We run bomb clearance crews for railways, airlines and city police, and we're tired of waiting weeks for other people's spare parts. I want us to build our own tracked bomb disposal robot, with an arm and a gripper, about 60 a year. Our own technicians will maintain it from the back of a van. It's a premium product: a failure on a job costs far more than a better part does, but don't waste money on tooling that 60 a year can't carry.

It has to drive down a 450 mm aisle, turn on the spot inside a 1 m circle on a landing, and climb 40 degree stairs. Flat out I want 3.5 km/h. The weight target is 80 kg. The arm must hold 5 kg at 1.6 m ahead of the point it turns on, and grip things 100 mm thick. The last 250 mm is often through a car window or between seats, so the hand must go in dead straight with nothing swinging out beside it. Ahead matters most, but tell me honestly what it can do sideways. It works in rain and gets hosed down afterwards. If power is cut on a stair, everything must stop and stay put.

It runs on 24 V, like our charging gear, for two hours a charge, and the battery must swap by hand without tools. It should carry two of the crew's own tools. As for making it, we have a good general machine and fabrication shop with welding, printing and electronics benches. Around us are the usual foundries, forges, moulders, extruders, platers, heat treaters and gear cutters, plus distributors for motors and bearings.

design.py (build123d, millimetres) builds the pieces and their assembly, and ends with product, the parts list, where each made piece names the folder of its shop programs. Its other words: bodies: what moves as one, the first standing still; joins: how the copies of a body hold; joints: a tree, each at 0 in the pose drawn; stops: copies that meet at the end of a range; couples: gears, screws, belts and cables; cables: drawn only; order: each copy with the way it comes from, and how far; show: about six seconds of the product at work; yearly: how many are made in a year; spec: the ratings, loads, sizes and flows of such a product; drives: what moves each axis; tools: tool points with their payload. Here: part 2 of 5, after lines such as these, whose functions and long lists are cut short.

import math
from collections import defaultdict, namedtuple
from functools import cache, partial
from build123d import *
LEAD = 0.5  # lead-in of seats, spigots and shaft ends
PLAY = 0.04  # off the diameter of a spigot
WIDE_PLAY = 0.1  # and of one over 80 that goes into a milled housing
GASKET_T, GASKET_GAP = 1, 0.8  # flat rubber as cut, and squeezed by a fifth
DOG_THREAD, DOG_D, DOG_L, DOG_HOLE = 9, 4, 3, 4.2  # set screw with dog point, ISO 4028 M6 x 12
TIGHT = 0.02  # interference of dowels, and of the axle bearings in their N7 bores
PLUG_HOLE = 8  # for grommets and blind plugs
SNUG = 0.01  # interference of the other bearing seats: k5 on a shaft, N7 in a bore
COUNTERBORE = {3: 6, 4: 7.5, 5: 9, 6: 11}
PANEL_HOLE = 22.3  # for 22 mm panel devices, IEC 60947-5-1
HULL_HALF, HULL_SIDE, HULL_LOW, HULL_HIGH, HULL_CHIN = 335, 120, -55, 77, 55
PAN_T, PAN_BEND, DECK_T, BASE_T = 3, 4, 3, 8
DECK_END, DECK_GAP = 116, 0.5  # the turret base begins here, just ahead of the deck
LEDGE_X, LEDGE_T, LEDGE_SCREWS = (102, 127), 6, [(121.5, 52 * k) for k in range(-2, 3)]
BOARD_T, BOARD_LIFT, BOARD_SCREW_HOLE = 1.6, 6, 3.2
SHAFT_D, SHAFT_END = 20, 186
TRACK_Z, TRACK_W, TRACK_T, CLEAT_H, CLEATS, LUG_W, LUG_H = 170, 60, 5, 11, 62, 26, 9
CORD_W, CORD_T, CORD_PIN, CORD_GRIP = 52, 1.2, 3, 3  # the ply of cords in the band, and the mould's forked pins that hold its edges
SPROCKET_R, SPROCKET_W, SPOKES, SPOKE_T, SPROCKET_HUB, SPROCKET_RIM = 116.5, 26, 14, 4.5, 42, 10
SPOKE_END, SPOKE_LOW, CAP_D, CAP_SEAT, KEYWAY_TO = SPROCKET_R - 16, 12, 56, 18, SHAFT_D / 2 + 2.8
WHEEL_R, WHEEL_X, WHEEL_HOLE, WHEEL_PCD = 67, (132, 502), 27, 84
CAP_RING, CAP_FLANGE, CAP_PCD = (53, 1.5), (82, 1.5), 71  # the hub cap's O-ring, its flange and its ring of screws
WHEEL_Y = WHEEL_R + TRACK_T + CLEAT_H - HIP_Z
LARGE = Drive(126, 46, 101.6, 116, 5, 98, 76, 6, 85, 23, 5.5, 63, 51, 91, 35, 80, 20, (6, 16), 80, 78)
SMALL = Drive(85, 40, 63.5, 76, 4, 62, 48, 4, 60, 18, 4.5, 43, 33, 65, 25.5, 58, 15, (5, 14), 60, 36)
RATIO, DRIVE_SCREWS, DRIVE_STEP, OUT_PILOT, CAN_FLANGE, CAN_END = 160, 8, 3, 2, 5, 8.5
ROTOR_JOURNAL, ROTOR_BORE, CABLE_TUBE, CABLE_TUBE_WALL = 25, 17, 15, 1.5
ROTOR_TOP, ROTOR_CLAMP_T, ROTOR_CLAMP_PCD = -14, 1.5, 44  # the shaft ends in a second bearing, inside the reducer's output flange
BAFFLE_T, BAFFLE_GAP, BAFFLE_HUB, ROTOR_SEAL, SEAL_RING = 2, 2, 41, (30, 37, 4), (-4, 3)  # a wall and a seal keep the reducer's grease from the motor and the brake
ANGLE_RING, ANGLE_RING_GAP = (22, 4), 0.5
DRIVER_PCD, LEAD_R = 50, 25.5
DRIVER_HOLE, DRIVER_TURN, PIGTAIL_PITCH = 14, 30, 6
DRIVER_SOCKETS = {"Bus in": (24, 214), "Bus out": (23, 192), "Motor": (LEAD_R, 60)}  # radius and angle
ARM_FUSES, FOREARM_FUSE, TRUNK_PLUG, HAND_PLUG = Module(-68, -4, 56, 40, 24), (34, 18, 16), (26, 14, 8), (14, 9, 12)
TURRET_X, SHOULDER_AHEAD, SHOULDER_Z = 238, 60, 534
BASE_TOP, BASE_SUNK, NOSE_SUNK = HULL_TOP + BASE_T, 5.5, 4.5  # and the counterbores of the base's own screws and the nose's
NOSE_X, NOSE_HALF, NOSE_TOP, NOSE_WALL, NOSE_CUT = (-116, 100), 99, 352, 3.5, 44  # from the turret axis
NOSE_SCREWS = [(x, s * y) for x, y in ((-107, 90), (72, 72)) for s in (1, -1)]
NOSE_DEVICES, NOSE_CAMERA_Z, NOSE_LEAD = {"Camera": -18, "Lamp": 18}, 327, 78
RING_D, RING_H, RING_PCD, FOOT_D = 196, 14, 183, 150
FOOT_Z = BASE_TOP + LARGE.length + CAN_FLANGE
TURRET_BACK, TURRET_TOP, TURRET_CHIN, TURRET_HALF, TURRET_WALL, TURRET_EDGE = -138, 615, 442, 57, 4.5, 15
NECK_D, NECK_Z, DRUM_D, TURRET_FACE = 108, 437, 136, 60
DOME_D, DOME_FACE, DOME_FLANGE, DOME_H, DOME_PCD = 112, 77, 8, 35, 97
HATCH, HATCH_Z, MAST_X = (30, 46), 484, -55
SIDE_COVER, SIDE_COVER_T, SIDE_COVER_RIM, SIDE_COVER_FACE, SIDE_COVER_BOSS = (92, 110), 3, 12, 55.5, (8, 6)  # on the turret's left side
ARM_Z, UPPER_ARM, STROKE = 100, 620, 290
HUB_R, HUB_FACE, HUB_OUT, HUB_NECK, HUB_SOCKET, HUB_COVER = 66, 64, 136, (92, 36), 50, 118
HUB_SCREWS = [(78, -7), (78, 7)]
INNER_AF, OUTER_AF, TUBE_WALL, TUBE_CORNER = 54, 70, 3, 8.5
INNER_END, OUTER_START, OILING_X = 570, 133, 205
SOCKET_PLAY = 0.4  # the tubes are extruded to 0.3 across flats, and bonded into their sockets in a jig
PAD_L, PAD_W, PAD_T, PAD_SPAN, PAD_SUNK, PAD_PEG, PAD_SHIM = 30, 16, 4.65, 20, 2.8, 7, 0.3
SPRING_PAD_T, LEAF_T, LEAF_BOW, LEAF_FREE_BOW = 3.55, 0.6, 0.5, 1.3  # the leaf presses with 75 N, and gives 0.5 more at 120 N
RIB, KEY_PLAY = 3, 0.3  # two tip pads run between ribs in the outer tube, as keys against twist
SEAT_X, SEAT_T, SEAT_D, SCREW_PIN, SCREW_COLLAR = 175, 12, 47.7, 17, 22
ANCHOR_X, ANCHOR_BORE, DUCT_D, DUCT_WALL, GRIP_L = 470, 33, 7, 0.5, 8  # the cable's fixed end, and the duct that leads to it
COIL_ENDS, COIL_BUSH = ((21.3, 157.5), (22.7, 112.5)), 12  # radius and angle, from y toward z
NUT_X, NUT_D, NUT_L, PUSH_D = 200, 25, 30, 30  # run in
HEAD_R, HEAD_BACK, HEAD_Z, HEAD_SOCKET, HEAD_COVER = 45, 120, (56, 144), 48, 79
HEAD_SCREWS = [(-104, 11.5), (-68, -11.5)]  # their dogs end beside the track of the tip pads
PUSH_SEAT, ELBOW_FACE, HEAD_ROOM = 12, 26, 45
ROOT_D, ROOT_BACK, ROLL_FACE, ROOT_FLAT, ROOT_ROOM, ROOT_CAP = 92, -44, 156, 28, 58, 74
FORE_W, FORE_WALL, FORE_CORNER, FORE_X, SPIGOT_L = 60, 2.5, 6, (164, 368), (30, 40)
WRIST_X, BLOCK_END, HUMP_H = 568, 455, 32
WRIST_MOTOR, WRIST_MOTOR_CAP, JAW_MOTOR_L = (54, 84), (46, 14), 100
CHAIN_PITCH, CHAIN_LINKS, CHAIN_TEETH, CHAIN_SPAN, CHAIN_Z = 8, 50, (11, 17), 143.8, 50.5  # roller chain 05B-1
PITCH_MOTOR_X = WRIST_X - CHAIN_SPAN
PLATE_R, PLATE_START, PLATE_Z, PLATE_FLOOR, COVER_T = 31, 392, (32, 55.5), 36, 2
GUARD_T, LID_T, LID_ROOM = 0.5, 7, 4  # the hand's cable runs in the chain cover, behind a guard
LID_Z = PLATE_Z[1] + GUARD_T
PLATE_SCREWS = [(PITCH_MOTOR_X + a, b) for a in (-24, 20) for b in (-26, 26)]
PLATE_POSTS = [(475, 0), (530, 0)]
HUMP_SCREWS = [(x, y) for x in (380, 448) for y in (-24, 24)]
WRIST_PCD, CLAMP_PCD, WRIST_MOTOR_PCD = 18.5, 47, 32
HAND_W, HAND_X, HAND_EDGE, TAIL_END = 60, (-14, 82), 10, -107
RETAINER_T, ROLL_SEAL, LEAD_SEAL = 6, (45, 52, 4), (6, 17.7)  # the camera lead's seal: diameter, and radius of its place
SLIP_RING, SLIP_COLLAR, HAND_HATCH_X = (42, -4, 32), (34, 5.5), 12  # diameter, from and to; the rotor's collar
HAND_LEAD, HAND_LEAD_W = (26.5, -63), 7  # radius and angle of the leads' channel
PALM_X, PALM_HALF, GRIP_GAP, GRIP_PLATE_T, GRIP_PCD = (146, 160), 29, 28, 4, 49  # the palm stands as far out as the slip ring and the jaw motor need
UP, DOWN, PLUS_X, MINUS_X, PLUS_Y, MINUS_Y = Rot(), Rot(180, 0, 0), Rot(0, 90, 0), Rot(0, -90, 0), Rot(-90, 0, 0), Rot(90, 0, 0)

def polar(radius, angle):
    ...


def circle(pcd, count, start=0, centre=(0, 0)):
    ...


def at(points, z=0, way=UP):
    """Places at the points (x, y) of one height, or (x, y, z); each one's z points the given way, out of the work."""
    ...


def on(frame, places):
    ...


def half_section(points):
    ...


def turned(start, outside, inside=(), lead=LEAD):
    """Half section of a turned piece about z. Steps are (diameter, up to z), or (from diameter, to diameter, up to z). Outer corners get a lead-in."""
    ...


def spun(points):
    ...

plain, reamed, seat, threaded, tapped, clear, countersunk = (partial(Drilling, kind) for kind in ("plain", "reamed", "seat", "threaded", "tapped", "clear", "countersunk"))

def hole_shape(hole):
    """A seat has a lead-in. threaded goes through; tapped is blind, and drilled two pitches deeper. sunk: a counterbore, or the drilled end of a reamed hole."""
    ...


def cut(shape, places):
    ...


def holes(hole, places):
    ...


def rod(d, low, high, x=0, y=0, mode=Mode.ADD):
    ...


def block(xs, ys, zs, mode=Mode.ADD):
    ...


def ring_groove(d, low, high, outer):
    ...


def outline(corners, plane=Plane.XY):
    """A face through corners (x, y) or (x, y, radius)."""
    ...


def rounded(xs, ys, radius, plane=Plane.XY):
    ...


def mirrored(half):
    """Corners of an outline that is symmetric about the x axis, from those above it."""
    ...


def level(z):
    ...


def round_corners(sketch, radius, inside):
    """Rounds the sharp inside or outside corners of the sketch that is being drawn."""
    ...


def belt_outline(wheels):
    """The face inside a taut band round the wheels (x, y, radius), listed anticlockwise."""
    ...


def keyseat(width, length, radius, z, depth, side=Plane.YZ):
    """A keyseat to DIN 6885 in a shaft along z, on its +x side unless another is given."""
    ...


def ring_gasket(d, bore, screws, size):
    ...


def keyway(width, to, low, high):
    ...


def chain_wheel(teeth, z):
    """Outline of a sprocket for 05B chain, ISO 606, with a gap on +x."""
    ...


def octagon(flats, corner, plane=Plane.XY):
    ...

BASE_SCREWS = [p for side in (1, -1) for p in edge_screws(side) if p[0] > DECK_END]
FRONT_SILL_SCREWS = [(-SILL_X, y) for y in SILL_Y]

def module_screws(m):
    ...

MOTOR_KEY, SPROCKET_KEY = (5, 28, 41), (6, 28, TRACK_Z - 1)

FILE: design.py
CAP_SCREWS = circle(CAP_PCD, SPOKES // 2)


def make_sprocket_half():
    with BuildPart() as half:
        revolve(turned(0, [(2 * SPROCKET_R, SPROCKET_W)], lead=0), Axis.Z)
        with BuildSketch() as window:
            Circle(SPROCKET_R - 8.5)
            Circle(SPROCKET_HUB, mode=Mode.SUBTRACT)
            between = outline([polar(SPOKE_T / 2 / math.sin(math.pi / SPOKES), 180 / SPOKES), (150, SPOKE_T / 2), tuple(Vector(150, -SPOKE_T / 2).rotate(Axis.Z, 360 / SPOKES))[:2]])
            add(between, mode=Mode.INTERSECT)
            fillet(window.vertices(), 5.2)
        spokes = [Rot(0, 0, k * 360 / SPOKES) for k in range(SPOKES)]
        cut(Solid.extrude(window.sketch.face(), (0, 0, SPROCKET_W)), spokes)
        pocket = between & Face(Wire.make_circle(SPROCKET_R + 2)).cut(Face(Wire.make_circle(SPOKE_END - 8)))
        cut(Solid.extrude(pocket.face(), (0, 0, SPROCKET_W - SPROCKET_RIM)), spokes)  # the track's lugs run between the spokes' ends
        ring_groove(36, 0, SPOKE_LOW, 2 * SPOKE_END)
        holes(seat(CAP_D, SPROCKET_W - CAP_SEAT), at([(0, 0)], SPROCKET_W))
        holes(tapped(4, 8), at(CAP_SCREWS, SPROCKET_W))
        holes(reamed(SHAFT_D, CAP_SEAT), at([(0, 0)], CAP_SEAT))
        holes(seat(SHAFT_D, LEAD), at([(0, 0)], 0, DOWN))
        keyway(SPROCKET_KEY[0], KEYWAY_TO, 0, CAP_SEAT)
    return half.part


CAP_GROOVE, CAP_FACE = (CAP_D - 1.6 * CAP_RING[1], CAP_SEAT + 3, CAP_SEAT + 5.1), SPROCKET_W + CAP_FLANGE[1]


def make_hub_cap():
    with BuildPart() as cap:
        revolve(turned(CAP_SEAT + 0.5, [(CAP_D - 0.1, SPROCKET_W), (CAP_FLANGE[0], CAP_FACE), (CAP_D + 4, TRACK_W / 2)], [(CAP_D - 6, TRACK_W / 2 - 2), (0, TRACK_W / 2)], 0.4), Axis.Z)
        ring_groove(*CAP_GROOVE, CAP_D + 1)
        holes(clear(4, CAP_FLANGE[1]), at(CAP_SCREWS, CAP_FACE))
    return cap.part


def track_wheels(grow):
    return [(0, 0, SPROCKET_R + grow), *[(x, WHEEL_Y, WHEEL_R + grow) for x in WHEEL_X]]


def running_band(grow):
    return belt_outline(track_wheels(grow))


def cured_band(grow):
    """A track is cured as a round loop with the same length of cord, so that no part of it keeps a bend of its own."""
    radius = running_band(TRACK_T / 2).outer_wire().length / (2 * math.pi) - TRACK_T / 2
    return Pos(radius - SPROCKET_R, 0) * Face(Wire.make_circle(radius + grow))


def make_track_cord(band=running_band):
    with BuildPart() as ply:
        with BuildSketch():
            add(band((TRACK_T + CORD_T) / 2))
            add(band((TRACK_T - CORD_T) / 2), mode=Mode.SUBTRACT)
        extrude(amount=CORD_W / 2, both=True)
    return ply.part


def make_track(band=running_band):
    cord = band(TRACK_T / 2).outer_wire()
    first = cord.param_at_point((-SPROCKET_R - TRACK_T / 2, 0, 0))  # a spoke lies here, between two lugs
    stations = []
    for k in range(CLEATS):
        u = (first + (k + 0.5) / CLEATS) % 1
        point, way = cord.position_at(u), cord.tangent_at(u)
        stations.append(Pos(point) * Rot(0, 0, math.degrees(math.atan2(way.Y, way.X))))
    skin = TRACK_T / 2
    cleat = outline([(-10, 0), (10, 0), (2.5, -skin - CLEAT_H), (-2.5, -skin - CLEAT_H)])
    lug = outline([(-9.5, 0), (9.5, 0), (4.5, skin + LUG_H), (-4.5, skin + LUG_H)])
    with BuildPart() as track:
        with BuildSketch():
            add(band(TRACK_T))
            with Locations(*stations):
                add(cleat)
            add(band(0), mode=Mode.SUBTRACT)
        extrude(amount=TRACK_W / 2, both=True)
        with Locations(*on_each(stations, Pos(0, 0, -LUG_W / 2))):
            add(Solid.extrude(lug, (0, 0, LUG_W)))
        add(make_track_cord(band), mode=Mode.SUBTRACT)
        for side in (UP, DOWN):
            holes(plain(CORD_PIN, (TRACK_W - CORD_W) / 2 + CORD_GRIP), on_each(stations[::4], side * Pos(0, 0, TRACK_W / 2)))
    return track.part


def on_each(places, shift):
    return [place * shift for place in places]


# ---------------------------------------------------------------- arm drives
def seat_z(d):
    """Where a drive's can lies on the link that holds it."""
    return -d.length - CAN_FLANGE


def stack_z(d):
    return -d.length - BAFFLE_GAP - d.coil - d.stack


def can_floor(d):
    return stack_z(d) - d.coil - 4


def brake_z(d):
    return can_floor(d) - CAN_END


def driver_z(d):
    return brake_z(d) - d.brake_h - BOARD_LIFT


def housing_screws(d):
    return circle(d.pcd, DRIVE_SCREWS, 22.5)


def output_screws(d):
    return circle(d.out_pcd, DRIVE_SCREWS, 22.5)


def output_dowels(d):
    """Two dowels carry the torque, and let the link go on in one way only."""
    return [polar(d.out_pcd / 2, a) for a in (0, 135)]


def brake_screws(d):
    return circle(d.brake - 8, 3, 30)


DRIVER_SCREWS, LEAD_ANGLE = circle(DRIVER_PCD, 3), DRIVER_SOCKETS["Motor"][1]
ROTOR_KEY, ROTOR_CLAMP_SCREWS = (4, 8), circle(ROTOR_CLAMP_PCD, 3)


def motor_can(d):
    low, floor = brake_z(d), can_floor(d)
    with BuildPart() as can:  # the floor takes a bearing 6805, the bore the stator
        revolve(turned(low, [(d.can - (WIDE_PLAY if d.can > 80 else PLAY), seat_z(d)), (d.od - 0.4, -d.length), (d.motor + 6 - PLAY, BAFFLE_T - d.length)],
                       [(33, floor - 7), (37 - SNUG, floor), (d.motor - 2, stack_z(d)), (d.motor + 0.05, -d.length), (d.motor + 2, BAFFLE_T - d.length)]), Axis.Z)
        holes(clear(d.screw, CAN_FLANGE), at(housing_screws(d), -d.length))
        holes(threaded(3, CAN_END), at(brake_screws(d) + ROTOR_CLAMP_SCREWS, floor))
        holes(plain(6, CAN_END), at([polar(d.leads, LEAD_ANGLE)], floor))
    return can.part


def baffle(d):
    bore, seat_d, width = ROTOR_SEAL
    top = BAFFLE_T - d.length
    with BuildPart() as wall:  # bonded against a shoulder in the can, between the windings and the wave generator; seat of a seal 30 x 37 x 4
        revolve(turned(top - width - 1, [(BAFFLE_HUB, -d.length), (d.motor + 2 - PLAY, top)], [(bore + 2, top - width), (seat_d, top)], 0.3), Axis.Z)
    return wall.part


def make_rotor_clamp():
    with BuildPart() as clamp:  # holds the locating bearing in the can against the wave generator's pull
        with BuildSketch() as plan:
            Circle(ROTOR_CLAMP_PCD / 2)
            with Locations(*ROTOR_CLAMP_SCREWS):
                Circle(3.6)
            round_corners(plan, 2, inside=True)
        extrude(amount=ROTOR_CLAMP_T)
        holes(plain(33.5, ROTOR_CLAMP_T), at([(0, 0)], ROTOR_CLAMP_T))
        holes(clear(3, ROTOR_CLAMP_T), at(ROTOR_CLAMP_SCREWS, ROTOR_CLAMP_T))
    return clamp.part


def rotor_clip(d):
    """Groove to DIN 471, 25, under the locating bearing."""
    return 23.9, can_floor(d) - 8.3, can_floor(d) - 7


def rotor_keys(d):
    return 9 - d.length, brake_z(d) - 7


def rotor_shaft(d):
    with BuildPart() as shaft:
        revolve(turned(brake_z(d) - 13, [(ROTOR_JOURNAL - PLAY / 2, can_floor(d) - 7.5), (ROTOR_JOURNAL + SNUG, can_floor(d)), (28.5, stack_z(d) - 4), (d.bore + 4, stack_z(d) - 2),
                                         (d.bore - 0.03, SEAL_RING[0] - d.length), (ROTOR_JOURNAL - PLAY / 2, ROTOR_TOP)], [(ROTOR_BORE, ROTOR_TOP)]), Axis.Z)
        ring_groove(*rotor_clip(d), ROTOR_JOURNAL + 2)
        for z in rotor_keys(d):
            keyseat(*ROTOR_KEY, ROTOR_JOURNAL / 2, z, 2.5)
    return shaft.part


def cable_tube(d):
    with BuildPart() as tube:
        revolve(turned(driver_z(d) + ANGLE_RING_GAP, [(CABLE_TUBE, -1)], [(CABLE_TUBE - 2 * CABLE_TUBE_WALL, -1)], 0), Axis.Z)
    return tube.part


def make_large_motor_can():
    return motor_can(LARGE)


def make_small_motor_can():
    return motor_can(SMALL)


def make_large_baffle():
    return baffle(LARGE)


def make_small_baffle():
    return baffle(SMALL)


def make_large_rotor_shaft():
    return rotor_shaft(LARGE)


def make_small_rotor_shaft():
    return rotor_shaft(SMALL)


def make_large_cable_tube():
    return cable_tube(LARGE)


def make_small_cable_tube():
    return cable_tube(SMALL)


def on_driver(name):
    """Where a lead meets a driver board, in the board's own coordinates."""
    radius, angle = DRIVER_SOCKETS[name]
    return polar(radius, -angle - DRIVER_TURN)


def driver_board(d, *pigtails):
    with BuildPart() as board:
        rod(d.board, 0, BOARD_T)
        holes(plain(DRIVER_HOLE, BOARD_T), at([(0, 0)], BOARD_T))
        holes(plain(BOARD_SCREW_HOLE, BOARD_T), at(circle(DRIVER_PCD, 3, -DRIVER_TURN), BOARD_T))
        holes(plain(1.75, BOARD_T), at([(x, -LEAD_R) for x in (-5.4, 0, 5.4)], BOARD_T))  # the stator's leads are soldered in, and so are the bus's, which end in keyed plugs
        holes(plain(2.15, BOARD_T), at([(x + s * PIGTAIL_PITCH / 2, y) for x, y in map(on_driver, pigtails) for s in (1, -1)], BOARD_T))
    return board.part


def make_driver_board():
    return driver_board(LARGE, "Bus in")


def make_small_driver_board():
    return driver_board(SMALL, "Bus in", "Bus out")


def drive_seat(d, frame, mouth, depth):
    """Cuts the pocket, pilot bore and threads that take a drive. frame: its output face; mouth, depth: from there."""
    holes(seat(d.od + 0.6, mouth - seat_z(d)), [frame * Pos(0, 0, mouth)])
    holes(seat(d.can, depth + seat_z(d)), [frame * Pos(0, 0, seat_z(d))])
    holes(tapped(d.screw, 2 * d.screw + 1), on(frame, at(housing_screws(d), seat_z(d))))


def output_seat(d, frame, wall, sunk=0):
    """Cuts the pilot, the dowel holes and the screw holes of a link that a drive turns."""
    holes(seat(d.out, OUT_PILOT), [frame * Pos(0, 0, -OUT_PILOT) * DOWN])
    holes(clear(d.out_screw, wall + sunk, sunk), on(frame, at(output_screws(d), wall + sunk)))
    holes(reamed(d.dowel[0] + 0.02, wall, 1 if sunk else 0), on(frame, at(output_dowels(d), 0, DOWN)))
    holes(plain(20, wall + sunk), [frame * Pos(0, 0, wall + sunk)])


# ---------------------------------------------------------------- turret
def make_turret_base():
    back, front = DECK_END - TURRET_X, NOSE_X[1] + 2
    with BuildPart() as base:
        extrude(outline(mirrored([(back, HULL_SIDE), (front, HULL_SIDE, 8)]), level(-BASE_T)), BASE_T + OUT_PILOT)
        holes(tapped(3, 6.5), at([(x - TURRET_X, y) for x, y in LEDGE_SCREWS], -BASE_T, DOWN))
        output_seat(LARGE, DOWN, BASE_T)
        holes(clear(5, BASE_T + OUT_PILOT, BASE_SUNK), at([(x - TURRET_X, y) for x, y in BASE_SCREWS + FRONT_SILL_SCREWS], OUT_PILOT))
        holes(clear(4, BASE_T + OUT_PILOT, NOSE_SUNK), at(NOSE_SCREWS, -BASE_T, DOWN))  # the heads stay clear of the flipper motors
        holes(plain(8, BASE_T + OUT_PILOT), at([(NOSE_LEAD, y) for y in NOSE_DEVICES.values()], OUT_PILOT))
        for a in range(0, 360, 90):
            extrude(Rot(0, 0, a) * outline(mirrored([(58, 30, 9), (84, 42, 9)]), level(-BASE_T)), BASE_T - 3, mode=Mode.SUBTRACT)
    return base.part


NOSE_H = NOSE_TOP - BASE_TOP - OUT_PILOT
RING_SCREWS = circle(RING_PCD, 6, 30)


def make_nose():
    with BuildPart() as nose:
        extrude(outline(mirrored([(NOSE_X[0], NOSE_HALF, 12), (NOSE_X[1] - NOSE_CUT, NOSE_HALF, 30), (NOSE_X[1], NOSE_HALF - NOSE_CUT, 30)])), NOSE_H)
        fillet(nose.faces().sort_by(Axis.Z)[-1].edges(), 3)
        back, front, half = NOSE_X[0] + NOSE_WALL, NOSE_X[1] - NOSE_WALL, NOSE_HALF - NOSE_WALL
        room = [(back, half - 24, 9), (back + 24, half, 9), (front - 43, half, 26), (66, 83, 6.5), (64, 64, 7), (83, 66, 6.5), (front, half - 43, 26)]
        extrude(outline(mirrored(room)), NOSE_H - 6, mode=Mode.SUBTRACT)
        holes(plain(FOOT_D + 12, 6), at([(0, 0)], NOSE_H))
        holes(tapped(4, 10), at(NOSE_SCREWS, 0, DOWN))
        holes(threaded(4, 6), at(RING_SCREWS, NOSE_H))
        holes(plain(PANEL_HOLE, NOSE_WALL), at([(NOSE_X[1], y, NOSE_CAMERA_Z - NOSE_TOP + NOSE_H) for y in NOSE_DEVICES.values()], way=PLUS_X))
    return nose.part


def make_turret_ring():
    with BuildPart() as ring:  # seat of a seal 150 x 170 x 8
        revolve(turned(0, [(RING_D, 8), (RING_D, RING_D - 12, RING_H)], [(FOOT_D + 12, RING_H - 9), (FOOT_D + 20, RING_H - 1), (FOOT_D + 20, RING_H)]), Axis.Z)
        holes(clear(4, RING_H, 10), at(RING_SCREWS, RING_H))
    return ring.part


# The turret housing in arm coordinates, its origin on the turret axis at the shoulder's height
def high(z):
    return z - SHOULDER_Z


SHOULDER_DRIVE = Pos(SHOULDER_AHEAD, 0, HUB_FACE + OUT_PILOT)
TURRET_DRIVE = Pos(0, high(BASE_TOP), 0) * MINUS_Y
FOOT_TOP = FOOT_Z + 14
DRAFT = 1.5


def turret_box(inset):
    """The head of the turret, parted in the middle, with draft toward both sides."""
    nose, low, top = DRUM_D / 2 - 4 - inset, high(TURRET_CHIN) + inset, high(TURRET_TOP) - inset
    corner = TURRET_EDGE + 2 - inset
    with BuildPart() as box:
        with BuildSketch():
            add(belt_outline([(SHOULDER_AHEAD, 0, nose), (-8, top - 40 + inset, 40 - inset), (TURRET_BACK + inset + corner, top - corner, corner),
                              (TURRET_BACK + inset + corner, low + corner, corner), (0, low + 40 - inset, 40 - inset)]))
        extrude(amount=TURRET_HALF - inset, taper=DRAFT)
        fillet(box.faces().sort_by(Axis.Z)[-1].edges(), TURRET_EDGE - inset)
        mirror(about=Plane.XY)
    return box.part


def turret_foot(inset, low):
    """The bell under the head, which narrows to the neck and flares into the head."""
    bell = [(FOOT_D / 2 - 2 - inset, high(FOOT_TOP) - 3), (FOOT_D / 2 - 9 - inset, high(FOOT_TOP + 28)), (NECK_D / 2 + 3 - inset, high(NECK_Z - 14)), (NECK_D / 2 - inset, high(NECK_Z)), (NECK_D / 2 + 1 - inset, high(NECK_Z + 26))]
    if inset:
        bell[0] = (bell[0][0] - 1, low)
    top = bell[-1][1] + 2 * (TURRET_WALL + 0.5 - inset)
    edges = [Edge.make_spline([Vector(*p) for p in bell]), *Wire.make_polygon([bell[-1], (bell[-1][0] - inset, top), (0, top), (0, bell[0][1]), bell[0]], close=False).edges()]
    return Solid.revolve(Face(Wire(edges)), 360, Axis.Y)


def drafted(d, low, top, x=SHOULDER_AHEAD):
    """A boss along z that has the diameter d at its end top."""
    wide = d / 2 + abs(top - low) * math.tan(math.radians(DRAFT))
    return spun([(wide, low), (d / 2, top)]).moved(Pos(x, 0, 0))


CAST_STOCK, SHOULDER_FLANGE = 2.5, 9
FIXTURE_PCD, FIXTURE_LUG, FIXTURE_Z = 70, 14, (-72.5, -68)  # three lugs behind the dome, by which the casting is screwed down to be milled
FIXTURE_SCREWS = circle(FIXTURE_PCD, 3, 0, (SHOULDER_AHEAD, 0))
SIDE_COVER_SEAT = Pos(ARM_FUSES.x, ARM_FUSES.y, -SIDE_COVER_FACE) * DOWN
SIDE_COVER_SCREWS = [(i * (SIDE_COVER[0] - SIDE_COVER_RIM) / 2, j * (SIDE_COVER[1] - SIDE_COVER_RIM) / 2) for i in (-1, 0, 1) for j in (-1, 0, 1) if i or j]


def side_cover_outline(grow, plane=Plane.XY):
    return rounded(*[(-size / 2 - grow, size / 2 + grow) for size in SIDE_COVER], 7, plane)


@cache
def turret_body():
    """The outside as cast, with stock on the foot, the drum's face and the dome's seat."""
    rim, low = FOOT_D / 2 + 2, high(FOOT_Z) - CAST_STOCK
    with BuildPart() as body:
        add(turret_box(0))
        add(turret_foot(0, 0))
        add(spun([(rim, low - 2), (rim, high(FOOT_TOP) - 5), (FOOT_D / 2 - 4, high(FOOT_TOP) - 2)]).moved(PLUS_Y))
        extrude(outline(mirrored([(low - 5, rim + 1), (low, rim + 1), (low - 1.9, 0)]), Plane.YZ), rim + 1, both=True, mode=Mode.SUBTRACT)  # draft under the foot
        add(drafted(DRUM_D, 0, TURRET_FACE + CAST_STOCK))
        add(drafted(DOME_D, -30, -DOME_FACE - CAST_STOCK))
    return body.part


@cache
def turret_core(prints=0):
    """The room inside as cast; the four openings run on by the length of the core prints."""
    seat_at, reach = HUB_FACE + OUT_PILOT + seat_z(LARGE), TURRET_FACE + CAST_STOCK + prints + 0.1
    pocket, pilot, foot = (LARGE.od - 4) / 2, (LARGE.can - 5) / 2, high(FOOT_Z) - CAST_STOCK - prints - 2.1
    with BuildPart() as core:
        add(turret_box(TURRET_WALL))
        add(turret_foot(TURRET_WALL, high(FOOT_TOP) + 1))
        add(drafted(DRUM_D - 0.6, seat_at - SHOULDER_FLANGE, TURRET_FACE), mode=Mode.SUBTRACT)
        add(drafted(DOME_D - 2 * TURRET_WALL, -30, DOME_FLANGE - DOME_FACE))
        extrude(SIDE_COVER_SEAT * side_cover_outline(-SIDE_COVER_RIM, level(-8)), 8 + CAST_STOCK + prints + 0.1)
        cut(Solid.make_cylinder(SIDE_COVER_BOSS[0] / 2, SIDE_COVER_BOSS[1]), on(SIDE_COVER_SEAT, at(SIDE_COVER_SCREWS, way=DOWN)))
        add(spun([(pilot, -DOME_FACE - CAST_STOCK - prints - 0.1), (pilot, seat_at + CAST_STOCK), (pocket, seat_at + CAST_STOCK), (pocket, reach)]).moved(Pos(SHOULDER_AHEAD, 0, 0)))
        add(spun([(pilot, foot), (pilot, high(FOOT_TOP) + 4)]).moved(PLUS_Y))
        lug = rounded(((FIXTURE_PCD - FIXTURE_LUG) / 2, DOME_D / 2 - 2), (-FIXTURE_LUG / 2, FIXTURE_LUG / 2), 6, level(FIXTURE_Z[0]))
        cut(Solid.extrude(lug, (0, 0, FIXTURE_Z[1] - FIXTURE_Z[0])), [Pos(SHOULDER_AHEAD, 0) * Rot(0, 0, a) for a in (0, 120, 240)])
    return core.part


DOME_SCREWS = circle(DOME_PCD, 4, 45)
HATCH_SCREWS = [(0, 17), (0, -17)]
HATCH_SEATS = (Pos(TURRET_BACK + 1, high(HATCH_Z), 0) * MINUS_X * Rot(0, 0, 180), Pos(MAST_X, high(TURRET_TOP) - 1, 0) * PLUS_Y * Rot(0, 0, 90))  # the second shuts the camera mast's port


def make_turret_housing():
    with BuildPart() as turret:
        add(turret_body())
        add(turret_core(), mode=Mode.SUBTRACT)
        rod(DRUM_D + 10, TURRET_FACE, TURRET_FACE + 5, SHOULDER_AHEAD, mode=Mode.SUBTRACT)
        drive_seat(LARGE, SHOULDER_DRIVE, TURRET_FACE - HUB_FACE - OUT_PILOT, HUB_FACE + OUT_PILOT + 1)
        rod(DOME_D + 10, -DOME_FACE - 5, -DOME_FACE, SHOULDER_AHEAD, mode=Mode.SUBTRACT)
        extrude(SIDE_COVER_SEAT * side_cover_outline(0.5), 5, mode=Mode.SUBTRACT)
        holes(clear(5, FIXTURE_Z[1] - FIXTURE_Z[0]), at(FIXTURE_SCREWS, FIXTURE_Z[0], DOWN))
        holes(threaded(3, 8), on(SIDE_COVER_SEAT, at(SIDE_COVER_SCREWS)))
        holes(threaded(4, DOME_FLANGE), on(Pos(SHOULDER_AHEAD, 0, 0), at(DOME_SCREWS, -DOME_FACE, DOWN)))
        foot = TURRET_DRIVE * Pos(0, 0, seat_z(LARGE))
        cut(spun([(FOOT_D, 0), (FOOT_D, 8)]), [foot])
        cut(Solid.revolve(half_section([(FOOT_D / 2, 0), (FOOT_D, 0), (FOOT_D, -14), (FOOT_D / 2, -14)]), 360, Axis.Z), [foot])  # the seal runs here
        holes(seat(LARGE.can, 16), [foot])
        holes(tapped(5, 11), on(foot, at(housing_screws(LARGE))))
        cut(Solid.extrude(rounded(*[(-size / 2 - 0.5, size / 2 + 0.5) for size in HATCH], 4.5), (0, 0, 4)), HATCH_SEATS)
        holes(plain(20, 8), HATCH_SEATS)
        for hatch in HATCH_SEATS:
            holes(threaded(3, 8), on(hatch, at(HATCH_SCREWS)))
    return turret.part


def make_turret_cover():  # the arm's fuse box comes out with it
    with BuildPart() as cover:
        extrude(side_cover_outline(0), SIDE_COVER_T)
        holes(clear(3, SIDE_COVER_T), at(SIDE_COVER_SCREWS, SIDE_COVER_T))
        holes(threaded(3, SIDE_COVER_T), at([(y, x) for x, y in module_screws(ARM_FUSES)], SIDE_COVER_T))
    return cover.part


def make_turret_gasket():
    with BuildPart() as gasket:
        extrude(side_cover_outline(0), GASKET_T)
        extrude(side_cover_outline(-SIDE_COVER_RIM), GASKET_T, mode=Mode.SUBTRACT)
        holes(clear(3, GASKET_T), at(SIDE_COVER_SCREWS, GASKET_T))
    return gasket.part


def make_service_hatch():
    with BuildPart() as hatch:
        extrude(rounded(*[(-size / 2, size / 2) for size in HATCH], 4), COVER_T)
        holes(clear(3, COVER_T), at(HATCH_SCREWS, COVER_T))
    return hatch.part


def make_hatch_gasket():
    with BuildPart() as gasket:
        extrude(rounded(*[(-size / 2, size / 2) for size in HATCH], 4), GASKET_T)
        holes(plain(20, GASKET_T), at([(0, 0)], GASKET_T))
        holes(clear(3, GASKET_T), at(HATCH_SCREWS, GASKET_T))
    return gasket.part


DOME_WALL = 2.5


def dome(d, height, edge, screws, size, crown=None):
    """A printed cover with a rounded crown; its screws sit in tunnels, 4 above the rim."""
    crown = crown or d
    def shell(inset):
        return Solid.revolve(outline([(0, 0), (d / 2 - inset, 0), (crown / 2 - inset, height - inset, edge - inset), (0, height - inset)], Plane.XZ), 360, Axis.Z)
    with BuildPart() as cover:
        add(shell(0))
        with BuildPart(mode=Mode.SUBTRACT):
            add(shell(DOME_WALL))
            boss = COUNTERBORE[size] + 4
            cut(Solid.extrude(rounded((-boss / 2, 2 * boss), (-boss / 2, boss / 2), boss / 2 - 0.5), (0, 0, height)), [Pos(x, y) * Rot(0, 0, math.degrees(math.atan2(y, x))) for x, y in screws])
        holes(clear(size, height, height - 4), at(screws, height))
    return cover.part


def make_shoulder_dome():
    return dome(DOME_D, DOME_H, 10, DOME_SCREWS, 4, DOME_D - 4)


def make_dome_gasket():
    return ring_gasket(DOME_D, LARGE.can - 5, DOME_SCREWS, 4)


# ---------------------------------------------------------------- upper arm
def tube_socket(flats, floor, mouth):
    """Cuts the socket of an arm tube along x, with a lead-in at its mouth."""
    ring = lambda x, more=0: Pos(0, 0, ARM_Z) * octagon(flats + SOCKET_PLAY + 2 * more, TUBE_CORNER + more, Plane.YZ.offset(x))
    loft([ring(floor), ring(mouth + math.copysign(LEAD, floor - mouth)), ring(mouth, LEAD)], ruled=True, mode=Mode.SUBTRACT)


HUB_COVER_SCREWS = [polar(HUB_COVER / 2 - 4.5, a) for a in (60, 140, 220, 300)]
HUB_FLOOR, COVER_SEAT = 9, COVER_T + GASKET_GAP


def make_shoulder_hub():
    with BuildPart() as hub:
        with BuildSketch(level(HUB_FACE)):
            add(belt_outline([(0, 0, HUB_R), (HUB_NECK[0] - 8, 8 - HUB_NECK[1], 8), (HUB_NECK[0] - 8, HUB_NECK[1] - 8, 8)]))
        extrude(amount=HUB_OUT - HUB_FACE)
        fillet(hub.faces().sort_by(Axis.Z)[-1].edges(), 5)
        holes(plain(HUB_COVER + 0.4, COVER_SEAT), at([(0, 0)], HUB_OUT))
        with BuildSketch(level(HUB_OUT)) as room:
            Circle(HUB_COVER / 2 - 2.5)
            with Locations((HUB_SOCKET + 16, 0)):
                Rectangle(40, 2 * HUB_R, mode=Mode.SUBTRACT)
            with Locations(*HUB_COVER_SCREWS):
                Circle(5, mode=Mode.SUBTRACT)
            round_corners(room, 8.5, inside=False)
        extrude(amount=HUB_FACE + OUT_PILOT + HUB_FLOOR - HUB_OUT, mode=Mode.SUBTRACT)
        output_seat(LARGE, Pos(0, 0, HUB_FACE + OUT_PILOT), HUB_FLOOR)
        holes(tapped(3, 7), at(HUB_COVER_SCREWS, HUB_OUT - COVER_SEAT))
        tube_socket(INNER_AF, HUB_SOCKET, HUB_NECK[0])
        holes(plain(INNER_AF - 2 * TUBE_WALL, 22), at([(HUB_SOCKET, 0, ARM_Z)], way=PLUS_X))
        holes(threaded(6, DOG_THREAD + 1), at(HUB_SCREWS, HUB_OUT) + at(HUB_SCREWS, HUB_FACE, DOWN))
    return hub.part


def round_cover(d, screws):
    with BuildPart() as cover:
        rod(d, 0, COVER_T)
        holes(clear(3, COVER_T), at(screws, COVER_T))
    return cover.part


def make_hub_cover():
    return round_cover(HUB_COVER, HUB_COVER_SCREWS)


def make_hub_gasket():
    return ring_gasket(HUB_COVER, HUB_COVER - 18, HUB_COVER_SCREWS, 3)


def round_arm(x, radius, angles, y=0):
    """Places on the flats of an arm tube, which lies along x; angle 0 is the flat toward +z."""
    return [Rot(a, 0, 0) * Pos(x, y, radius) for a in angles]


SQUARE, DIAGONAL = (0, 90, 180, 270), (45, 135, 225, 315)
TIP_PAD_X, MOUTH_PAD_X = INNER_END - PAD_L / 2, OUTER_START + PAD_L / 2
# Of the four pads at each end of the guide, two are shimmed and carry the arm. The one across from its weight has 0.4 of play, which that weight takes up.
# The one across from the side load is sprung, and yields where the tubes are bowed or go oval
Pads = namedtuple("Pads", "shimmed free sprung")
TIP_PADS, MOUTH_PADS = Pads((0, 270), (90,), (180,)), Pads((90, 180), (270,), (0,))


def arm_tube(flats, start, end):
    with BuildPart() as tube:
        extrude(octagon(flats, TUBE_CORNER, Plane.YZ.offset(start)), end - start)
        extrude(octagon(flats - 2 * TUBE_WALL, TUBE_CORNER - TUBE_WALL, Plane.YZ.offset(start)), end - start, mode=Mode.SUBTRACT)
    return tube.part


def pad_screws(x, radius, angles):
    return [place for s in (1, -1) for place in round_arm(x + s * PAD_SPAN / 2, radius, angles)]

def disc_screws(x):
    return round_arm(x + SEAT_T / 2, INNER_AF / 2, DIAGONAL)


def make_inner_tube():
    with BuildPart() as tube:
        add(arm_tube(INNER_AF, HUB_SOCKET, INNER_END))
        holes(plain(DOG_HOLE, TUBE_WALL + 1), [place for x, y in HUB_SCREWS for place in round_arm(x, INNER_AF / 2, (0, 180), y)])
        holes(threaded(3, TUBE_WALL), pad_screws(TIP_PAD_X, INNER_AF / 2, TIP_PADS.shimmed + TIP_PADS.free))
        holes(reamed(PAD_PEG, TUBE_WALL), round_arm(TIP_PAD_X, INNER_AF / 2, TIP_PADS.shimmed + TIP_PADS.free))
        holes(reamed(3 - TIGHT, TUBE_WALL), pad_screws(TIP_PAD_X, INNER_AF / 2, TIP_PADS.sprung))
        holes(countersunk(3, TUBE_WALL), disc_screws(SEAT_X) + disc_screws(ANCHOR_X))
    return tube.part


def rib_corners():
    """The four ribs, across the tube: two on its upper wall and two on its lower one."""
    near, wall = (PAD_W + KEY_PLAY) / 2, OUTER_AF / 2 - TUBE_WALL
    return [[(a * y, b * z) for y, z in ((wall + 1, near), (wall - RIB, near), (wall - RIB, near + RIB), (wall + 1, near + RIB))] for a in (1, -1) for b in (1, -1)]


OILING_PORT = round_arm(OILING_X, OUTER_AF / 2, DIAGONAL[3:])[0]


def make_outer_tube():
    with BuildPart() as tube:
        add(arm_tube(OUTER_AF, OUTER_START, UPPER_ARM - HEAD_SOCKET))
        for rib in rib_corners():
            extrude(outline(rib, Plane.YZ.offset(OUTER_START)), UPPER_ARM - HEAD_SOCKET - OUTER_START)
        holes(plain(PLUG_HOLE, TUBE_WALL), [OILING_PORT])
        holes(clear(3, TUBE_WALL), pad_screws(MOUTH_PAD_X, OUTER_AF / 2, MOUTH_PADS.shimmed + MOUTH_PADS.free))
        holes(threaded(3, TUBE_WALL), pad_screws(MOUTH_PAD_X, OUTER_AF / 2, MOUTH_PADS.sprung))
        holes(plain(DOG_HOLE, TUBE_WALL + 1), [Pos(UPPER_ARM + x, y, 0) * way * Pos(0, 0, OUTER_AF / 2) for x, y in HEAD_SCREWS for way in (UP, DOWN)])
    return tube.part


PAD_HOLES = [(-PAD_SPAN / 2, 0), (PAD_SPAN / 2, 0)]


def slide_pad(thick, tool, peg=0):
    with BuildPart() as pad:
        extrude(rounded((-PAD_L / 2, PAD_L / 2), (-PAD_W / 2, PAD_W / 2), 2), thick)
        chamfer(pad.faces().sort_by(Axis.Z)[-1].edges(), LEAD)
        if peg:
            rod(peg, -TUBE_WALL, 0)
        holes(tool, at(PAD_HOLES, thick))
    return pad.part


def make_pad_shim():
    with BuildPart() as shim:
        extrude(rounded((-PAD_L / 2, PAD_L / 2), (0.5 - PAD_W / 2, PAD_W / 2 - 0.5), 2), PAD_SHIM)
        holes(clear(3, PAD_SHIM), at(PAD_HOLES, PAD_SHIM))
        holes(plain(PAD_PEG + 0.5, PAD_SHIM), at([(0, 0)], PAD_SHIM))
    return shim.part


def make_tip_pad():
    return slide_pad(PAD_T, clear(3, PAD_T, PAD_SUNK), PAD_PEG - PLAY / 2)


def make_mouth_pad():
    return slide_pad(PAD_T, plain(3.9, PAD_T))


def make_spring_pad():
    return slide_pad(SPRING_PAD_T, plain(3.2, SPRING_PAD_T))


def leaf_bend(bow):
    """Inside radius and angle of the pad's leaf."""
    radius = ((PAD_L / 2) ** 2 + bow ** 2) / (2 * bow)
    return radius, 2 * math.degrees(math.asin(PAD_L / 2 / radius))


def make_pad_leaf():
    radius, angle = leaf_bend(LEAF_BOW)
    with BuildPart() as leaf:
        with BuildSketch(Plane.XZ), Locations((0, LEAF_BOW - radius)):
            Circle(radius + LEAF_T)
            Circle(radius, mode=Mode.SUBTRACT)
            add(outline([(0, 0), polar(2 * radius, 90 - angle / 2), polar(2 * radius, 90 + angle / 2)]), mode=Mode.INTERSECT)
        extrude(amount=PAD_W / 2 - 0.5, both=True)
        holes(clear(3, LEAF_BOW + LEAF_T), at(PAD_HOLES, LEAF_BOW + LEAF_T))
    return leaf.part


def make_wiper():
    with BuildPart() as wiper:
        extrude(octagon(OUTER_AF, TUBE_CORNER), 2)
        extrude(octagon(INNER_AF - 0.4, TUBE_CORNER - 0.2), 2, mode=Mode.SUBTRACT)  # stretched over the tube
    return wiper.part


COIL_START, COIL_END = (polar(*end) for end in COIL_ENDS)
SPINDLE_SCREWS, SEAT_NOTCHES = circle(28, 4, 0), [(-COIL_START[1], COIL_START[0]), (22.3, 0)]


def tube_disc(bore, screw_hole, motor_screws=()):
    """A disc that is screwed into the inner tube. One notch holds the cable's duct; the other passes the end switches when the drive is drawn out"""
    with BuildPart() as disc:
        revolve(turned(0, [(SEAT_D, SEAT_T)], [(bore, SEAT_T)]), Axis.Z)
        if motor_screws:
            holes(clear(3, SEAT_T, 5), at(motor_screws, SEAT_T))
        holes(screw_hole, [Rot(0, 0, a) * Pos(SEAT_D / 2, 0, SEAT_T / 2) * PLUS_X for a in DIAGONAL])
        cut(hole_shape(plain(DUCT_D + 0.1, SEAT_T)), at(SEAT_NOTCHES, SEAT_T))
    return disc.part


def make_motor_seat():
    return tube_disc(20, tapped(3, 7), SPINDLE_SCREWS)


def make_coil_anchor():
    return tube_disc(ANCHOR_BORE, threaded(3, 8))


DUCT_END = ANCHOR_X + SEAT_T - GRIP_L


def make_cable_duct():  # keeps the cable off the lead screw and its nut
    with BuildPart() as duct:
        revolve(turned(SEAT_X, [(DUCT_D, DUCT_END)], [(DUCT_D - 2 * DUCT_WALL, DUCT_END)], 0), Axis.Z)
    return duct.part


PUSH_END, PUSH_PIN = UPPER_ARM - HEAD_SOCKET + PUSH_SEAT, UPPER_ARM - HEAD_SOCKET + 6
NUT_SCREWS, MAGNET_SEAT = round_arm(NUT_X + 18, PUSH_D / 2, (90, 270)), round_arm(NUT_X + 10, PUSH_D / 2, (180,))[0]  # all are sunk, to pass the coil and its anchor


def make_push_tube():
    with BuildPart() as tube:
        extrude(Plane.YZ.offset(NUT_X + 4) * Face(Wire.make_circle(PUSH_D / 2), [Wire.make_circle(NUT_D / 2)]), PUSH_END - NUT_X - 4)
        holes(countersunk(3, 4), NUT_SCREWS)
        holes(plain(6.1, 4), [MAGNET_SEAT])
        holes(plain(DOG_HOLE, 4), round_arm(PUSH_PIN, PUSH_D / 2, (90, 270)))
    return tube.part


HEAD_COVER_SCREWS = circle(HEAD_COVER - 7, 4, 45)
PUSH_SCREW_TOP = PUSH_D / 2 + DOG_THREAD


def push_screws(radius):
    return on(Pos(0, 0, ARM_Z), round_arm(PUSH_PIN - UPPER_ARM, radius, (90, 270)))


HEAD_DOGS = at(HEAD_SCREWS, HEAD_Z[1]) + at(HEAD_SCREWS, HEAD_Z[0], DOWN)
COIL_BUSH_SEAT = Pos(-HEAD_SOCKET, COIL_END[0], ARM_Z + COIL_END[1]) * MINUS_X


def make_elbow_head():
    with BuildPart() as head:
        with BuildSketch(level(HEAD_Z[0])):
            add(belt_outline([(0, 0, HEAD_R), (6 - HEAD_BACK, HEAD_R - 6, 6), (6 - HEAD_BACK, 6 - HEAD_R, 6)]))
        extrude(amount=HEAD_Z[1] - HEAD_Z[0])
        fillet(head.faces().sort_by(Axis.Z)[-1].edges(), 5)
        drive_seat(SMALL, Pos(0, 0, ELBOW_FACE) * DOWN, ELBOW_FACE - HEAD_Z[0], HEAD_Z[1] - HEAD_ROOM - ELBOW_FACE)
        holes(plain(HEAD_COVER + 0.4, COVER_SEAT), at([(0, 0)], HEAD_Z[1]))
        with BuildSketch(level(HEAD_Z[1])) as room:
            Circle(HEAD_COVER / 2 - 2)
            with Locations(*HEAD_COVER_SCREWS):
                Circle(3.2, mode=Mode.SUBTRACT)
            round_corners(room, 6.5, inside=False)
        extrude(amount=-HEAD_ROOM, mode=Mode.SUBTRACT)
        holes(tapped(3, 7), at(HEAD_COVER_SCREWS, HEAD_Z[1] - COVER_SEAT))
        tube_socket(OUTER_AF, -HEAD_SOCKET, -HEAD_BACK)
        holes(plain(PUSH_D + 0.2, PUSH_SEAT), at([(-HEAD_SOCKET, 0, ARM_Z)], way=MINUS_X))
        holes(plain(COIL_BUSH, 20), [COIL_BUSH_SEAT])
        holes(plain(7, HEAD_R - PUSH_SCREW_TOP), push_screws(HEAD_R))
        holes(threaded(6, DOG_THREAD + 1), push_screws(PUSH_SCREW_TOP) + HEAD_DOGS)
    return head.part


def make_elbow_cover():
    return round_cover(HEAD_COVER, HEAD_COVER_SCREWS)


def make_elbow_gasket():
    return ring_gasket(HEAD_COVER, HEAD_COVER - 15, HEAD_COVER_SCREWS, 3)


# ---------------------------------------------------------------- forearm
ROOT_CAP_SCREWS, TAIL_CONE_SCREWS = circle(ROOT_CAP - 9, 4, 45), circle(58, 3, 90)
ROOT_END_D, ROOT_FLOOR, ROOT_BORES = 78, 8, ((SMALL.can, 46), (50, 34), (30, 12))  # diameter, and where each ends
ROLL_DRIVE = Pos(ROLL_FACE, 0, 0) * PLUS_X


def forearm_root_blank():
    """Half section about the forearm's axis."""
    seat_at = ROLL_FACE + seat_z(SMALL)
    return turned(ROOT_BACK, [(ROOT_END_D, ROOT_D, -8), (ROOT_D, ROLL_FACE - DRIVE_STEP)], [(0, ROOT_BORES[0][1]), (SMALL.can, seat_at), (SMALL.od + 0.6, ROLL_FACE - DRIVE_STEP)])


def make_forearm_root():
    with BuildPart() as root:
        add(Solid.revolve(forearm_root_blank(), 360, Axis.Z).moved(PLUS_X))
        for d, end in ROOT_BORES[1:]:
            holes(plain(d, ROLL_FACE - end), [ROLL_DRIVE])
        holes(tapped(4, 9), on(ROLL_DRIVE, at(housing_screws(SMALL), seat_z(SMALL))))
        rod(SMALL.od + 2, ROOT_FLAT, ROOT_D, mode=Mode.SUBTRACT)
        output_seat(SMALL, Pos(0, 0, ELBOW_FACE) * DOWN, ROOT_FLOOR)
        rod(ROOT_CAP + 1, -ROOT_D, -ROOT_FLAT, mode=Mode.SUBTRACT)
        rod(ROOT_ROOM, -ROOT_FLAT, ELBOW_FACE - ROOT_FLOOR, mode=Mode.SUBTRACT)
        holes(tapped(3, 7), at(ROOT_CAP_SCREWS, -ROOT_FLAT, DOWN))
        holes(tapped(3, 7), on(Pos(ROOT_BACK, 0, 0) * MINUS_X, at(TAIL_CONE_SCREWS)))
    return root.part


def make_root_cap():
    return dome(ROOT_CAP, ROOT_D / 2 - ROOT_FLAT, 7, ROOT_CAP_SCREWS, 3)


def make_root_gasket():
    return ring_gasket(ROOT_CAP, ROOT_ROOM - 1, ROOT_CAP_SCREWS, 3)


def make_tail_cone():
    return dome(ROOT_END_D, 12, 7, TAIL_CONE_SCREWS, 3, 72)


SPIGOT_W = FORE_W - 2 * FORE_WALL - 0.1  # milled to suit its tube


def spigot(shoulder, length):
    """A square spigot along x, with a lead-in at its end."""
    ring = lambda x, less=0: rounded(*[(less - SPIGOT_W / 2, SPIGOT_W / 2 - less)] * 2, FORE_CORNER - FORE_WALL - less, Plane.YZ.offset(x))
    loft([ring(shoulder), ring(shoulder + length - math.copysign(LEAD, length)), ring(shoulder + length, LEAD)], ruled=True)


SPIGOT_SCREWS = ((5, FORE_X[0] + 20), (4, FORE_X[1] - 31), (4, FORE_X[1] - 9))  # the root's end is bonded too


def make_forearm_flange():
    with BuildPart() as flange:
        add(Solid.revolve(turned(-OUT_PILOT, [(SMALL.od + 1, FORE_X[0] - ROLL_FACE)]), 360, Axis.Z).moved(ROLL_DRIVE))
        spigot(FORE_X[0], SPIGOT_L[0])
        output_seat(SMALL, ROLL_DRIVE, FORE_X[0] - ROLL_FACE + 1, SPIGOT_L[0] - 1)
        holes(plain(35, SPIGOT_L[0]), at([(FORE_X[0] + SPIGOT_L[0], 0, 0)], way=PLUS_X))
        holes(threaded(5, 12), round_arm(SPIGOT_SCREWS[0][1], SPIGOT_W / 2, SQUARE))
    return flange.part


def make_forearm_tube():
    half = FORE_W / 2
    with BuildPart() as tube:
        for inset, mode in ((0, Mode.ADD), (FORE_WALL, Mode.SUBTRACT)):
            extrude(rounded((inset - half, half - inset), (inset - half, half - inset), FORE_CORNER - inset, Plane.YZ.offset(FORE_X[0])), FORE_X[1] - FORE_X[0], mode=mode)
        for size, x in SPIGOT_SCREWS:
            holes(clear(size, FORE_WALL), round_arm(x, half, SQUARE))
    return tube.part


def block_plan(z, inset=0):
    return outline(mirrored([(FORE_X[1] + inset, FORE_W / 2 - inset, 0), (BLOCK_END - inset, FORE_W / 2 - inset, 4)]), level(z))


def make_wrist_block():
    half, low = FORE_W / 2, FORE_X[1] - SPIGOT_L[1]
    with BuildPart() as case:
        extrude(block_plan(-half), half + PLATE_Z[0])
        block((FORE_X[1], PLATE_START), (-half, half), (half, PLATE_Z[0]), Mode.SUBTRACT)
        spigot(FORE_X[1], -SPIGOT_L[1])
        with BuildSketch(level(-half)):
            add(rounded((FORE_X[1] + 26, PITCH_MOTOR_X), (-20, 20), 8.5))
            with Locations((PITCH_MOTOR_X, 0)):
                Circle(WRIST_MOTOR[0] / 2 + 0.5)
        extrude(amount=2 * FORE_W, mode=Mode.SUBTRACT)
        holes(plain(44, SPIGOT_L[1] + 30), at([(low, 0, 0)], way=MINUS_X))
        for size, x in SPIGOT_SCREWS[1:]:
            holes(threaded(size, 8), round_arm(x, SPIGOT_W / 2, SQUARE))
        holes(tapped(4, 11), at(PLATE_SCREWS, PLATE_Z[0]))
        holes(tapped(3, 7), at(HUMP_SCREWS, -half, DOWN))
    return case.part


def make_wrist_hump():
    half = FORE_W / 2
    def shell(inset):
        with BuildPart() as body:
            extrude(outline([(FORE_X[1] + 2 * inset, -half), (BLOCK_END - inset, -half), (BLOCK_END - inset, inset - half - HUMP_H, 10 - inset), (FORE_X[1] + 26 + inset / 2, inset - half - HUMP_H, 16 - inset)], Plane.XZ), half - inset, both=True)
            fillet([e for e in body.edges() if abs(e.center().Y) > 1 and e.center().Z < -half - 1], 7 - inset)
        return body.part
    with BuildPart() as hump:
        add(shell(0))
        with BuildPart(mode=Mode.SUBTRACT):
            add(shell(2.5))
            holes(plain(9.6, HUMP_H), at(HUMP_SCREWS, -half))
        holes(clear(3, HUMP_H, HUMP_H - 4), at(HUMP_SCREWS, -half - HUMP_H, DOWN))
    return hump.part


def plate_outline(z):
    return belt_outline([(WRIST_X, 0, PLATE_R), (PLATE_START + 5, PLATE_R - 5, 5), (PLATE_START + 5, 5 - PLATE_R, 5)]).moved(Pos(0, 0, z))


WRIST_BEARING = (PLATE_Z[0] + 2, PLATE_Z[0] + 10)
CLAMP_SCREWS, PITCH_MOTOR_SCREWS = circle(CLAMP_PCD, 4, 45), circle(WRIST_MOTOR_PCD, 4, 45)
PLATE_LEAD = (PITCH_MOTOR_X - 25.5, 12)  # a well of its own, walled off from the chain


def make_wrist_plate():  # a case for the chain
    thick = PLATE_Z[1] - PLATE_Z[0]
    with BuildPart() as plate:
        extrude(plate_outline(PLATE_Z[0]), thick)
        with BuildSketch(level(PLATE_Z[1])):
            add(belt_outline([(WRIST_X, 0, 27), (PITCH_MOTOR_X, 0, 21.5)]))
            with Locations(*PLATE_POSTS):
                Circle(4, mode=Mode.SUBTRACT)
        extrude(amount=WRIST_BEARING[1] - PLATE_Z[1], mode=Mode.SUBTRACT)
        with BuildSketch(level(PLATE_Z[1])), Locations((PITCH_MOTOR_X, 0)):
            Circle(21.5)
        extrude(amount=PLATE_FLOOR - PLATE_Z[1], mode=Mode.SUBTRACT)
        holes(seat(41 - SNUG, 8), at([(WRIST_X, 0)], WRIST_BEARING[1]))  # crossed roller bearing 25 x 41 x 8
        holes(plain(36, 2), at([(WRIST_X, 0)], WRIST_BEARING[0]))
        holes(threaded(3, 10), on(Pos(WRIST_X, 0, 0), at(CLAMP_SCREWS, WRIST_BEARING[1])))
        holes(plain(25, 4), at([(PITCH_MOTOR_X, 0)], PLATE_FLOOR))
        holes(countersunk(4, 4), on(Pos(PITCH_MOTOR_X, 0, 0), at(PITCH_MOTOR_SCREWS, PLATE_FLOOR)))
        holes(plain(7, thick), at([PLATE_LEAD], PLATE_Z[1]))
        holes(clear(4, thick), at(PLATE_SCREWS, PLATE_Z[1]))
        holes(tapped(3, 7), at(PLATE_POSTS, PLATE_Z[1]))
    return plate.part


def make_chain_guard():  # shuts the chain's room, so that the cable above can't touch it
    with BuildPart() as guard:
        extrude(plate_outline(PLATE_Z[1]), GUARD_T)
        holes(clear(4, GUARD_T), at(PLATE_SCREWS, LID_Z))
        holes(clear(3, GUARD_T), at(PLATE_POSTS, LID_Z))
        holes(plain(17.5, GUARD_T), at([(PITCH_MOTOR_X, 0)], LID_Z))
        holes(plain(9, GUARD_T), at([PLATE_LEAD, (WRIST_X, 0)], LID_Z))
    return guard.part


def make_chain_cover():
    with BuildPart() as cover:
        extrude(plate_outline(LID_Z), LID_T)
        with BuildSketch(level(LID_Z)):
            add(belt_outline([(WRIST_X, 0, 26), (PLATE_START + 8, 15, 5.5), (PLATE_START + 8, -15, 5.5)]))
            with Locations(*PLATE_POSTS):
                Circle(4, mode=Mode.SUBTRACT)
            with Locations((PITCH_MOTOR_X, 0)):
                Circle(13.5, mode=Mode.SUBTRACT)
        extrude(amount=LID_ROOM, mode=Mode.SUBTRACT)
        holes(seat(21 - SNUG, 5), at([(PITCH_MOTOR_X, 0)], LID_Z, DOWN))  # a bearing 6801 takes three quarters of the chain's pull off the actuator
        holes(plain(17.5, 5.8), at([(PITCH_MOTOR_X, 0)], LID_Z, DOWN))  # clear of its inner ring
        holes(clear(4, LID_T), at(PLATE_SCREWS, LID_Z + LID_T))
        holes(clear(3, LID_T), at(PLATE_POSTS, LID_Z + LID_T))
    return cover.part


def make_bearing_clamp():
    with BuildPart() as clamp:
        rod(53.4, 0, COVER_T)
        holes(plain(36, COVER_T), at([(0, 0)], COVER_T))
        holes(clear(3, COVER_T), at(CLAMP_SCREWS, COVER_T))
    return clamp.part


WRIST_SCREWS, WRIST_DOWELS, TOOTH_W = circle(WRIST_PCD, 6, 30), [polar(WRIST_PCD / 2, a) for a in (0, 120, 180)], 2.8  # the dowels carry the torque


def wrist_sprocket_blank(d):
    top = CHAIN_Z + TOOTH_W / 2
    return turned(PLATE_Z[0], [(25 - PLAY, WRIST_BEARING[0]), (25 + SNUG, WRIST_BEARING[1]), (30, top - TOOTH_W), (d, top)], [(11, top)], 0.3)


def make_wrist_sprocket():
    with BuildPart() as sprocket:
        extrude(chain_wheel(CHAIN_TEETH[1], CHAIN_Z - TOOTH_W / 2), TOOTH_W, dir=(0, 0, 1))
        rod(20, 0, 60, mode=Mode.SUBTRACT)
        revolve(wrist_sprocket_blank(34), Axis.Z)
        holes(clear(3, 20, 5.9), at(WRIST_SCREWS, CHAIN_Z + TOOTH_W / 2))
        holes(reamed(3.02, 5.5, 1), at(WRIST_DOWELS, PLATE_Z[0], DOWN))
    return sprocket.part


# ---------------------------------------------------------------- hand. Its origin lies on the wrist axis
RETAINER_SCREWS, TAIL_SCREWS = circle(66, 4, 45), circle(64, 4, 45)
HAND_BORE, HAND_WALL, ROLL_BEARINGS = 46, 6, HAND_X[1] - 14
HAND_HATCH = Pos(HAND_HATCH_X, -HAND_W / 2, 0) * MINUS_Y * Rot(0, 0, 90)  # over the slip ring's plug
SLIP_RING_KEY = Pos(HAND_HATCH_X, 0, -HAND_W / 2) * DOWN  # a screw here stands in a groove of the slip ring's stator


def lead_channel(inner, outer, width=HAND_LEAD_W):
    with BuildSketch(mode=Mode.PRIVATE) as channel, Locations(polar((inner + outer) / 2, HAND_LEAD[1])):
        SlotOverall(outer - inner, width, rotation=HAND_LEAD[1])
    return channel.sketch.face()


def hand_outline(plane=Plane.XY):
    return outline(mirrored([(-HAND_W / 2, HAND_W / 2, HAND_EDGE), (HAND_W / 2, HAND_W / 2, HAND_EDGE)]), plane)


def make_hand_body():
    back, front = Pos(HAND_X[0], 0, 0) * MINUS_X, Pos(HAND_X[1], 0, 0) * PLUS_X
    with BuildPart() as body:
        extrude(hand_outline(Plane.YZ.offset(HAND_X[0])), HAND_X[1] - HAND_X[0])
        rod(28, HAND_W / 2, WRIST_BEARING[0])
        holes(reamed(25, 2), at([(0, 0)], WRIST_BEARING[0]))
        holes(tapped(3, 6.8), at(WRIST_SCREWS, PLATE_Z[0]))
        holes(reamed(3 - TIGHT, 5, 1), at(WRIST_DOWELS, PLATE_Z[0]))
        holes(plain(10, 14), at([(0, 0)], PLATE_Z[0]))
        holes(seat(52 - SNUG, HAND_X[1] - ROLL_BEARINGS), [front])  # two bearings 40 x 52 x 7
        holes(plain(49, HAND_X[1] - SLIP_RING[2] - 3), [front])
        holes(plain(HAND_BORE, HAND_X[1] - HAND_X[0] - HAND_WALL), [front])
        holes(plain(25, HAND_WALL), [back])
        holes(clear(4, HAND_WALL), on(back, at(PITCH_MOTOR_SCREWS)))
        extrude(back * lead_channel(20, HAND_LEAD[0] + HAND_LEAD_W / 2), HAND_X[0] - HAND_HATCH_X - 2, mode=Mode.SUBTRACT)
        holes(plain(20, 10), [HAND_HATCH])
        holes(threaded(3, 8), on(HAND_HATCH, at(HATCH_SCREWS)))
        holes(threaded(4, 8), [SLIP_RING_KEY])
        holes(tapped(3, 7), on(front, at(RETAINER_SCREWS)) + on(back, at(TAIL_SCREWS)))
    return body.part


def make_hand_tail():
    length, barrel = HAND_X[0] - TAIL_END, WRIST_MOTOR[1] - WRIST_MOTOR_CAP[1] + 3
    with BuildPart() as tail:
        loft([hand_outline(), hand_outline(level(4)), *[outline(mirrored([(-w / 2, w / 2, r), (w / 2, w / 2, r)]), level(z)) for w, r, z in ((59.5, 16, 45), (59, 22, 74), (56, 26, length))]], ruled=True)
        holes(plain(WRIST_MOTOR[0] + 1, barrel), at([(0, 0)], 0, DOWN))
        holes(plain(WRIST_MOTOR_CAP[0] + 5, length - 2.5), at([(0, 0)], 0, DOWN))
        extrude(lead_channel(23, HAND_LEAD[0] + HAND_LEAD_W / 2, 4), barrel + 3.5, mode=Mode.SUBTRACT)
        holes(clear(3, length, length - 4), at(TAIL_SCREWS, length))
    return tail.part


def make_bearing_retainer():
    with BuildPart() as retainer:
        extrude(hand_outline(), RETAINER_T)
        holes(seat(*ROLL_SEAL[1:]), at([(0, 0)], RETAINER_T))
        holes(plain(48, RETAINER_T), at([(0, 0)], RETAINER_T))
        holes(clear(3, RETAINER_T), at(RETAINER_SCREWS, RETAINER_T))
    return retainer.part


GRIP_SCREWS = [polar(GRIP_PCD / 2, a) for a in (30, 150, 210, 330)]
JAW_MOTOR_SCREWS = circle(26, 4, 45)
SPINDLE_CLIP = (37.5, ROLL_BEARINGS - 1.85, ROLL_BEARINGS)  # groove to DIN 471, 40, for a ring without lugs
SPINDLE_END, SPINDLE_FLOOR, SPINDLE_NOSE, SPINDLE_LEADS = -10, SLIP_RING[2] + 3, 20, [(0, 13.5), (-13.5, 0)]
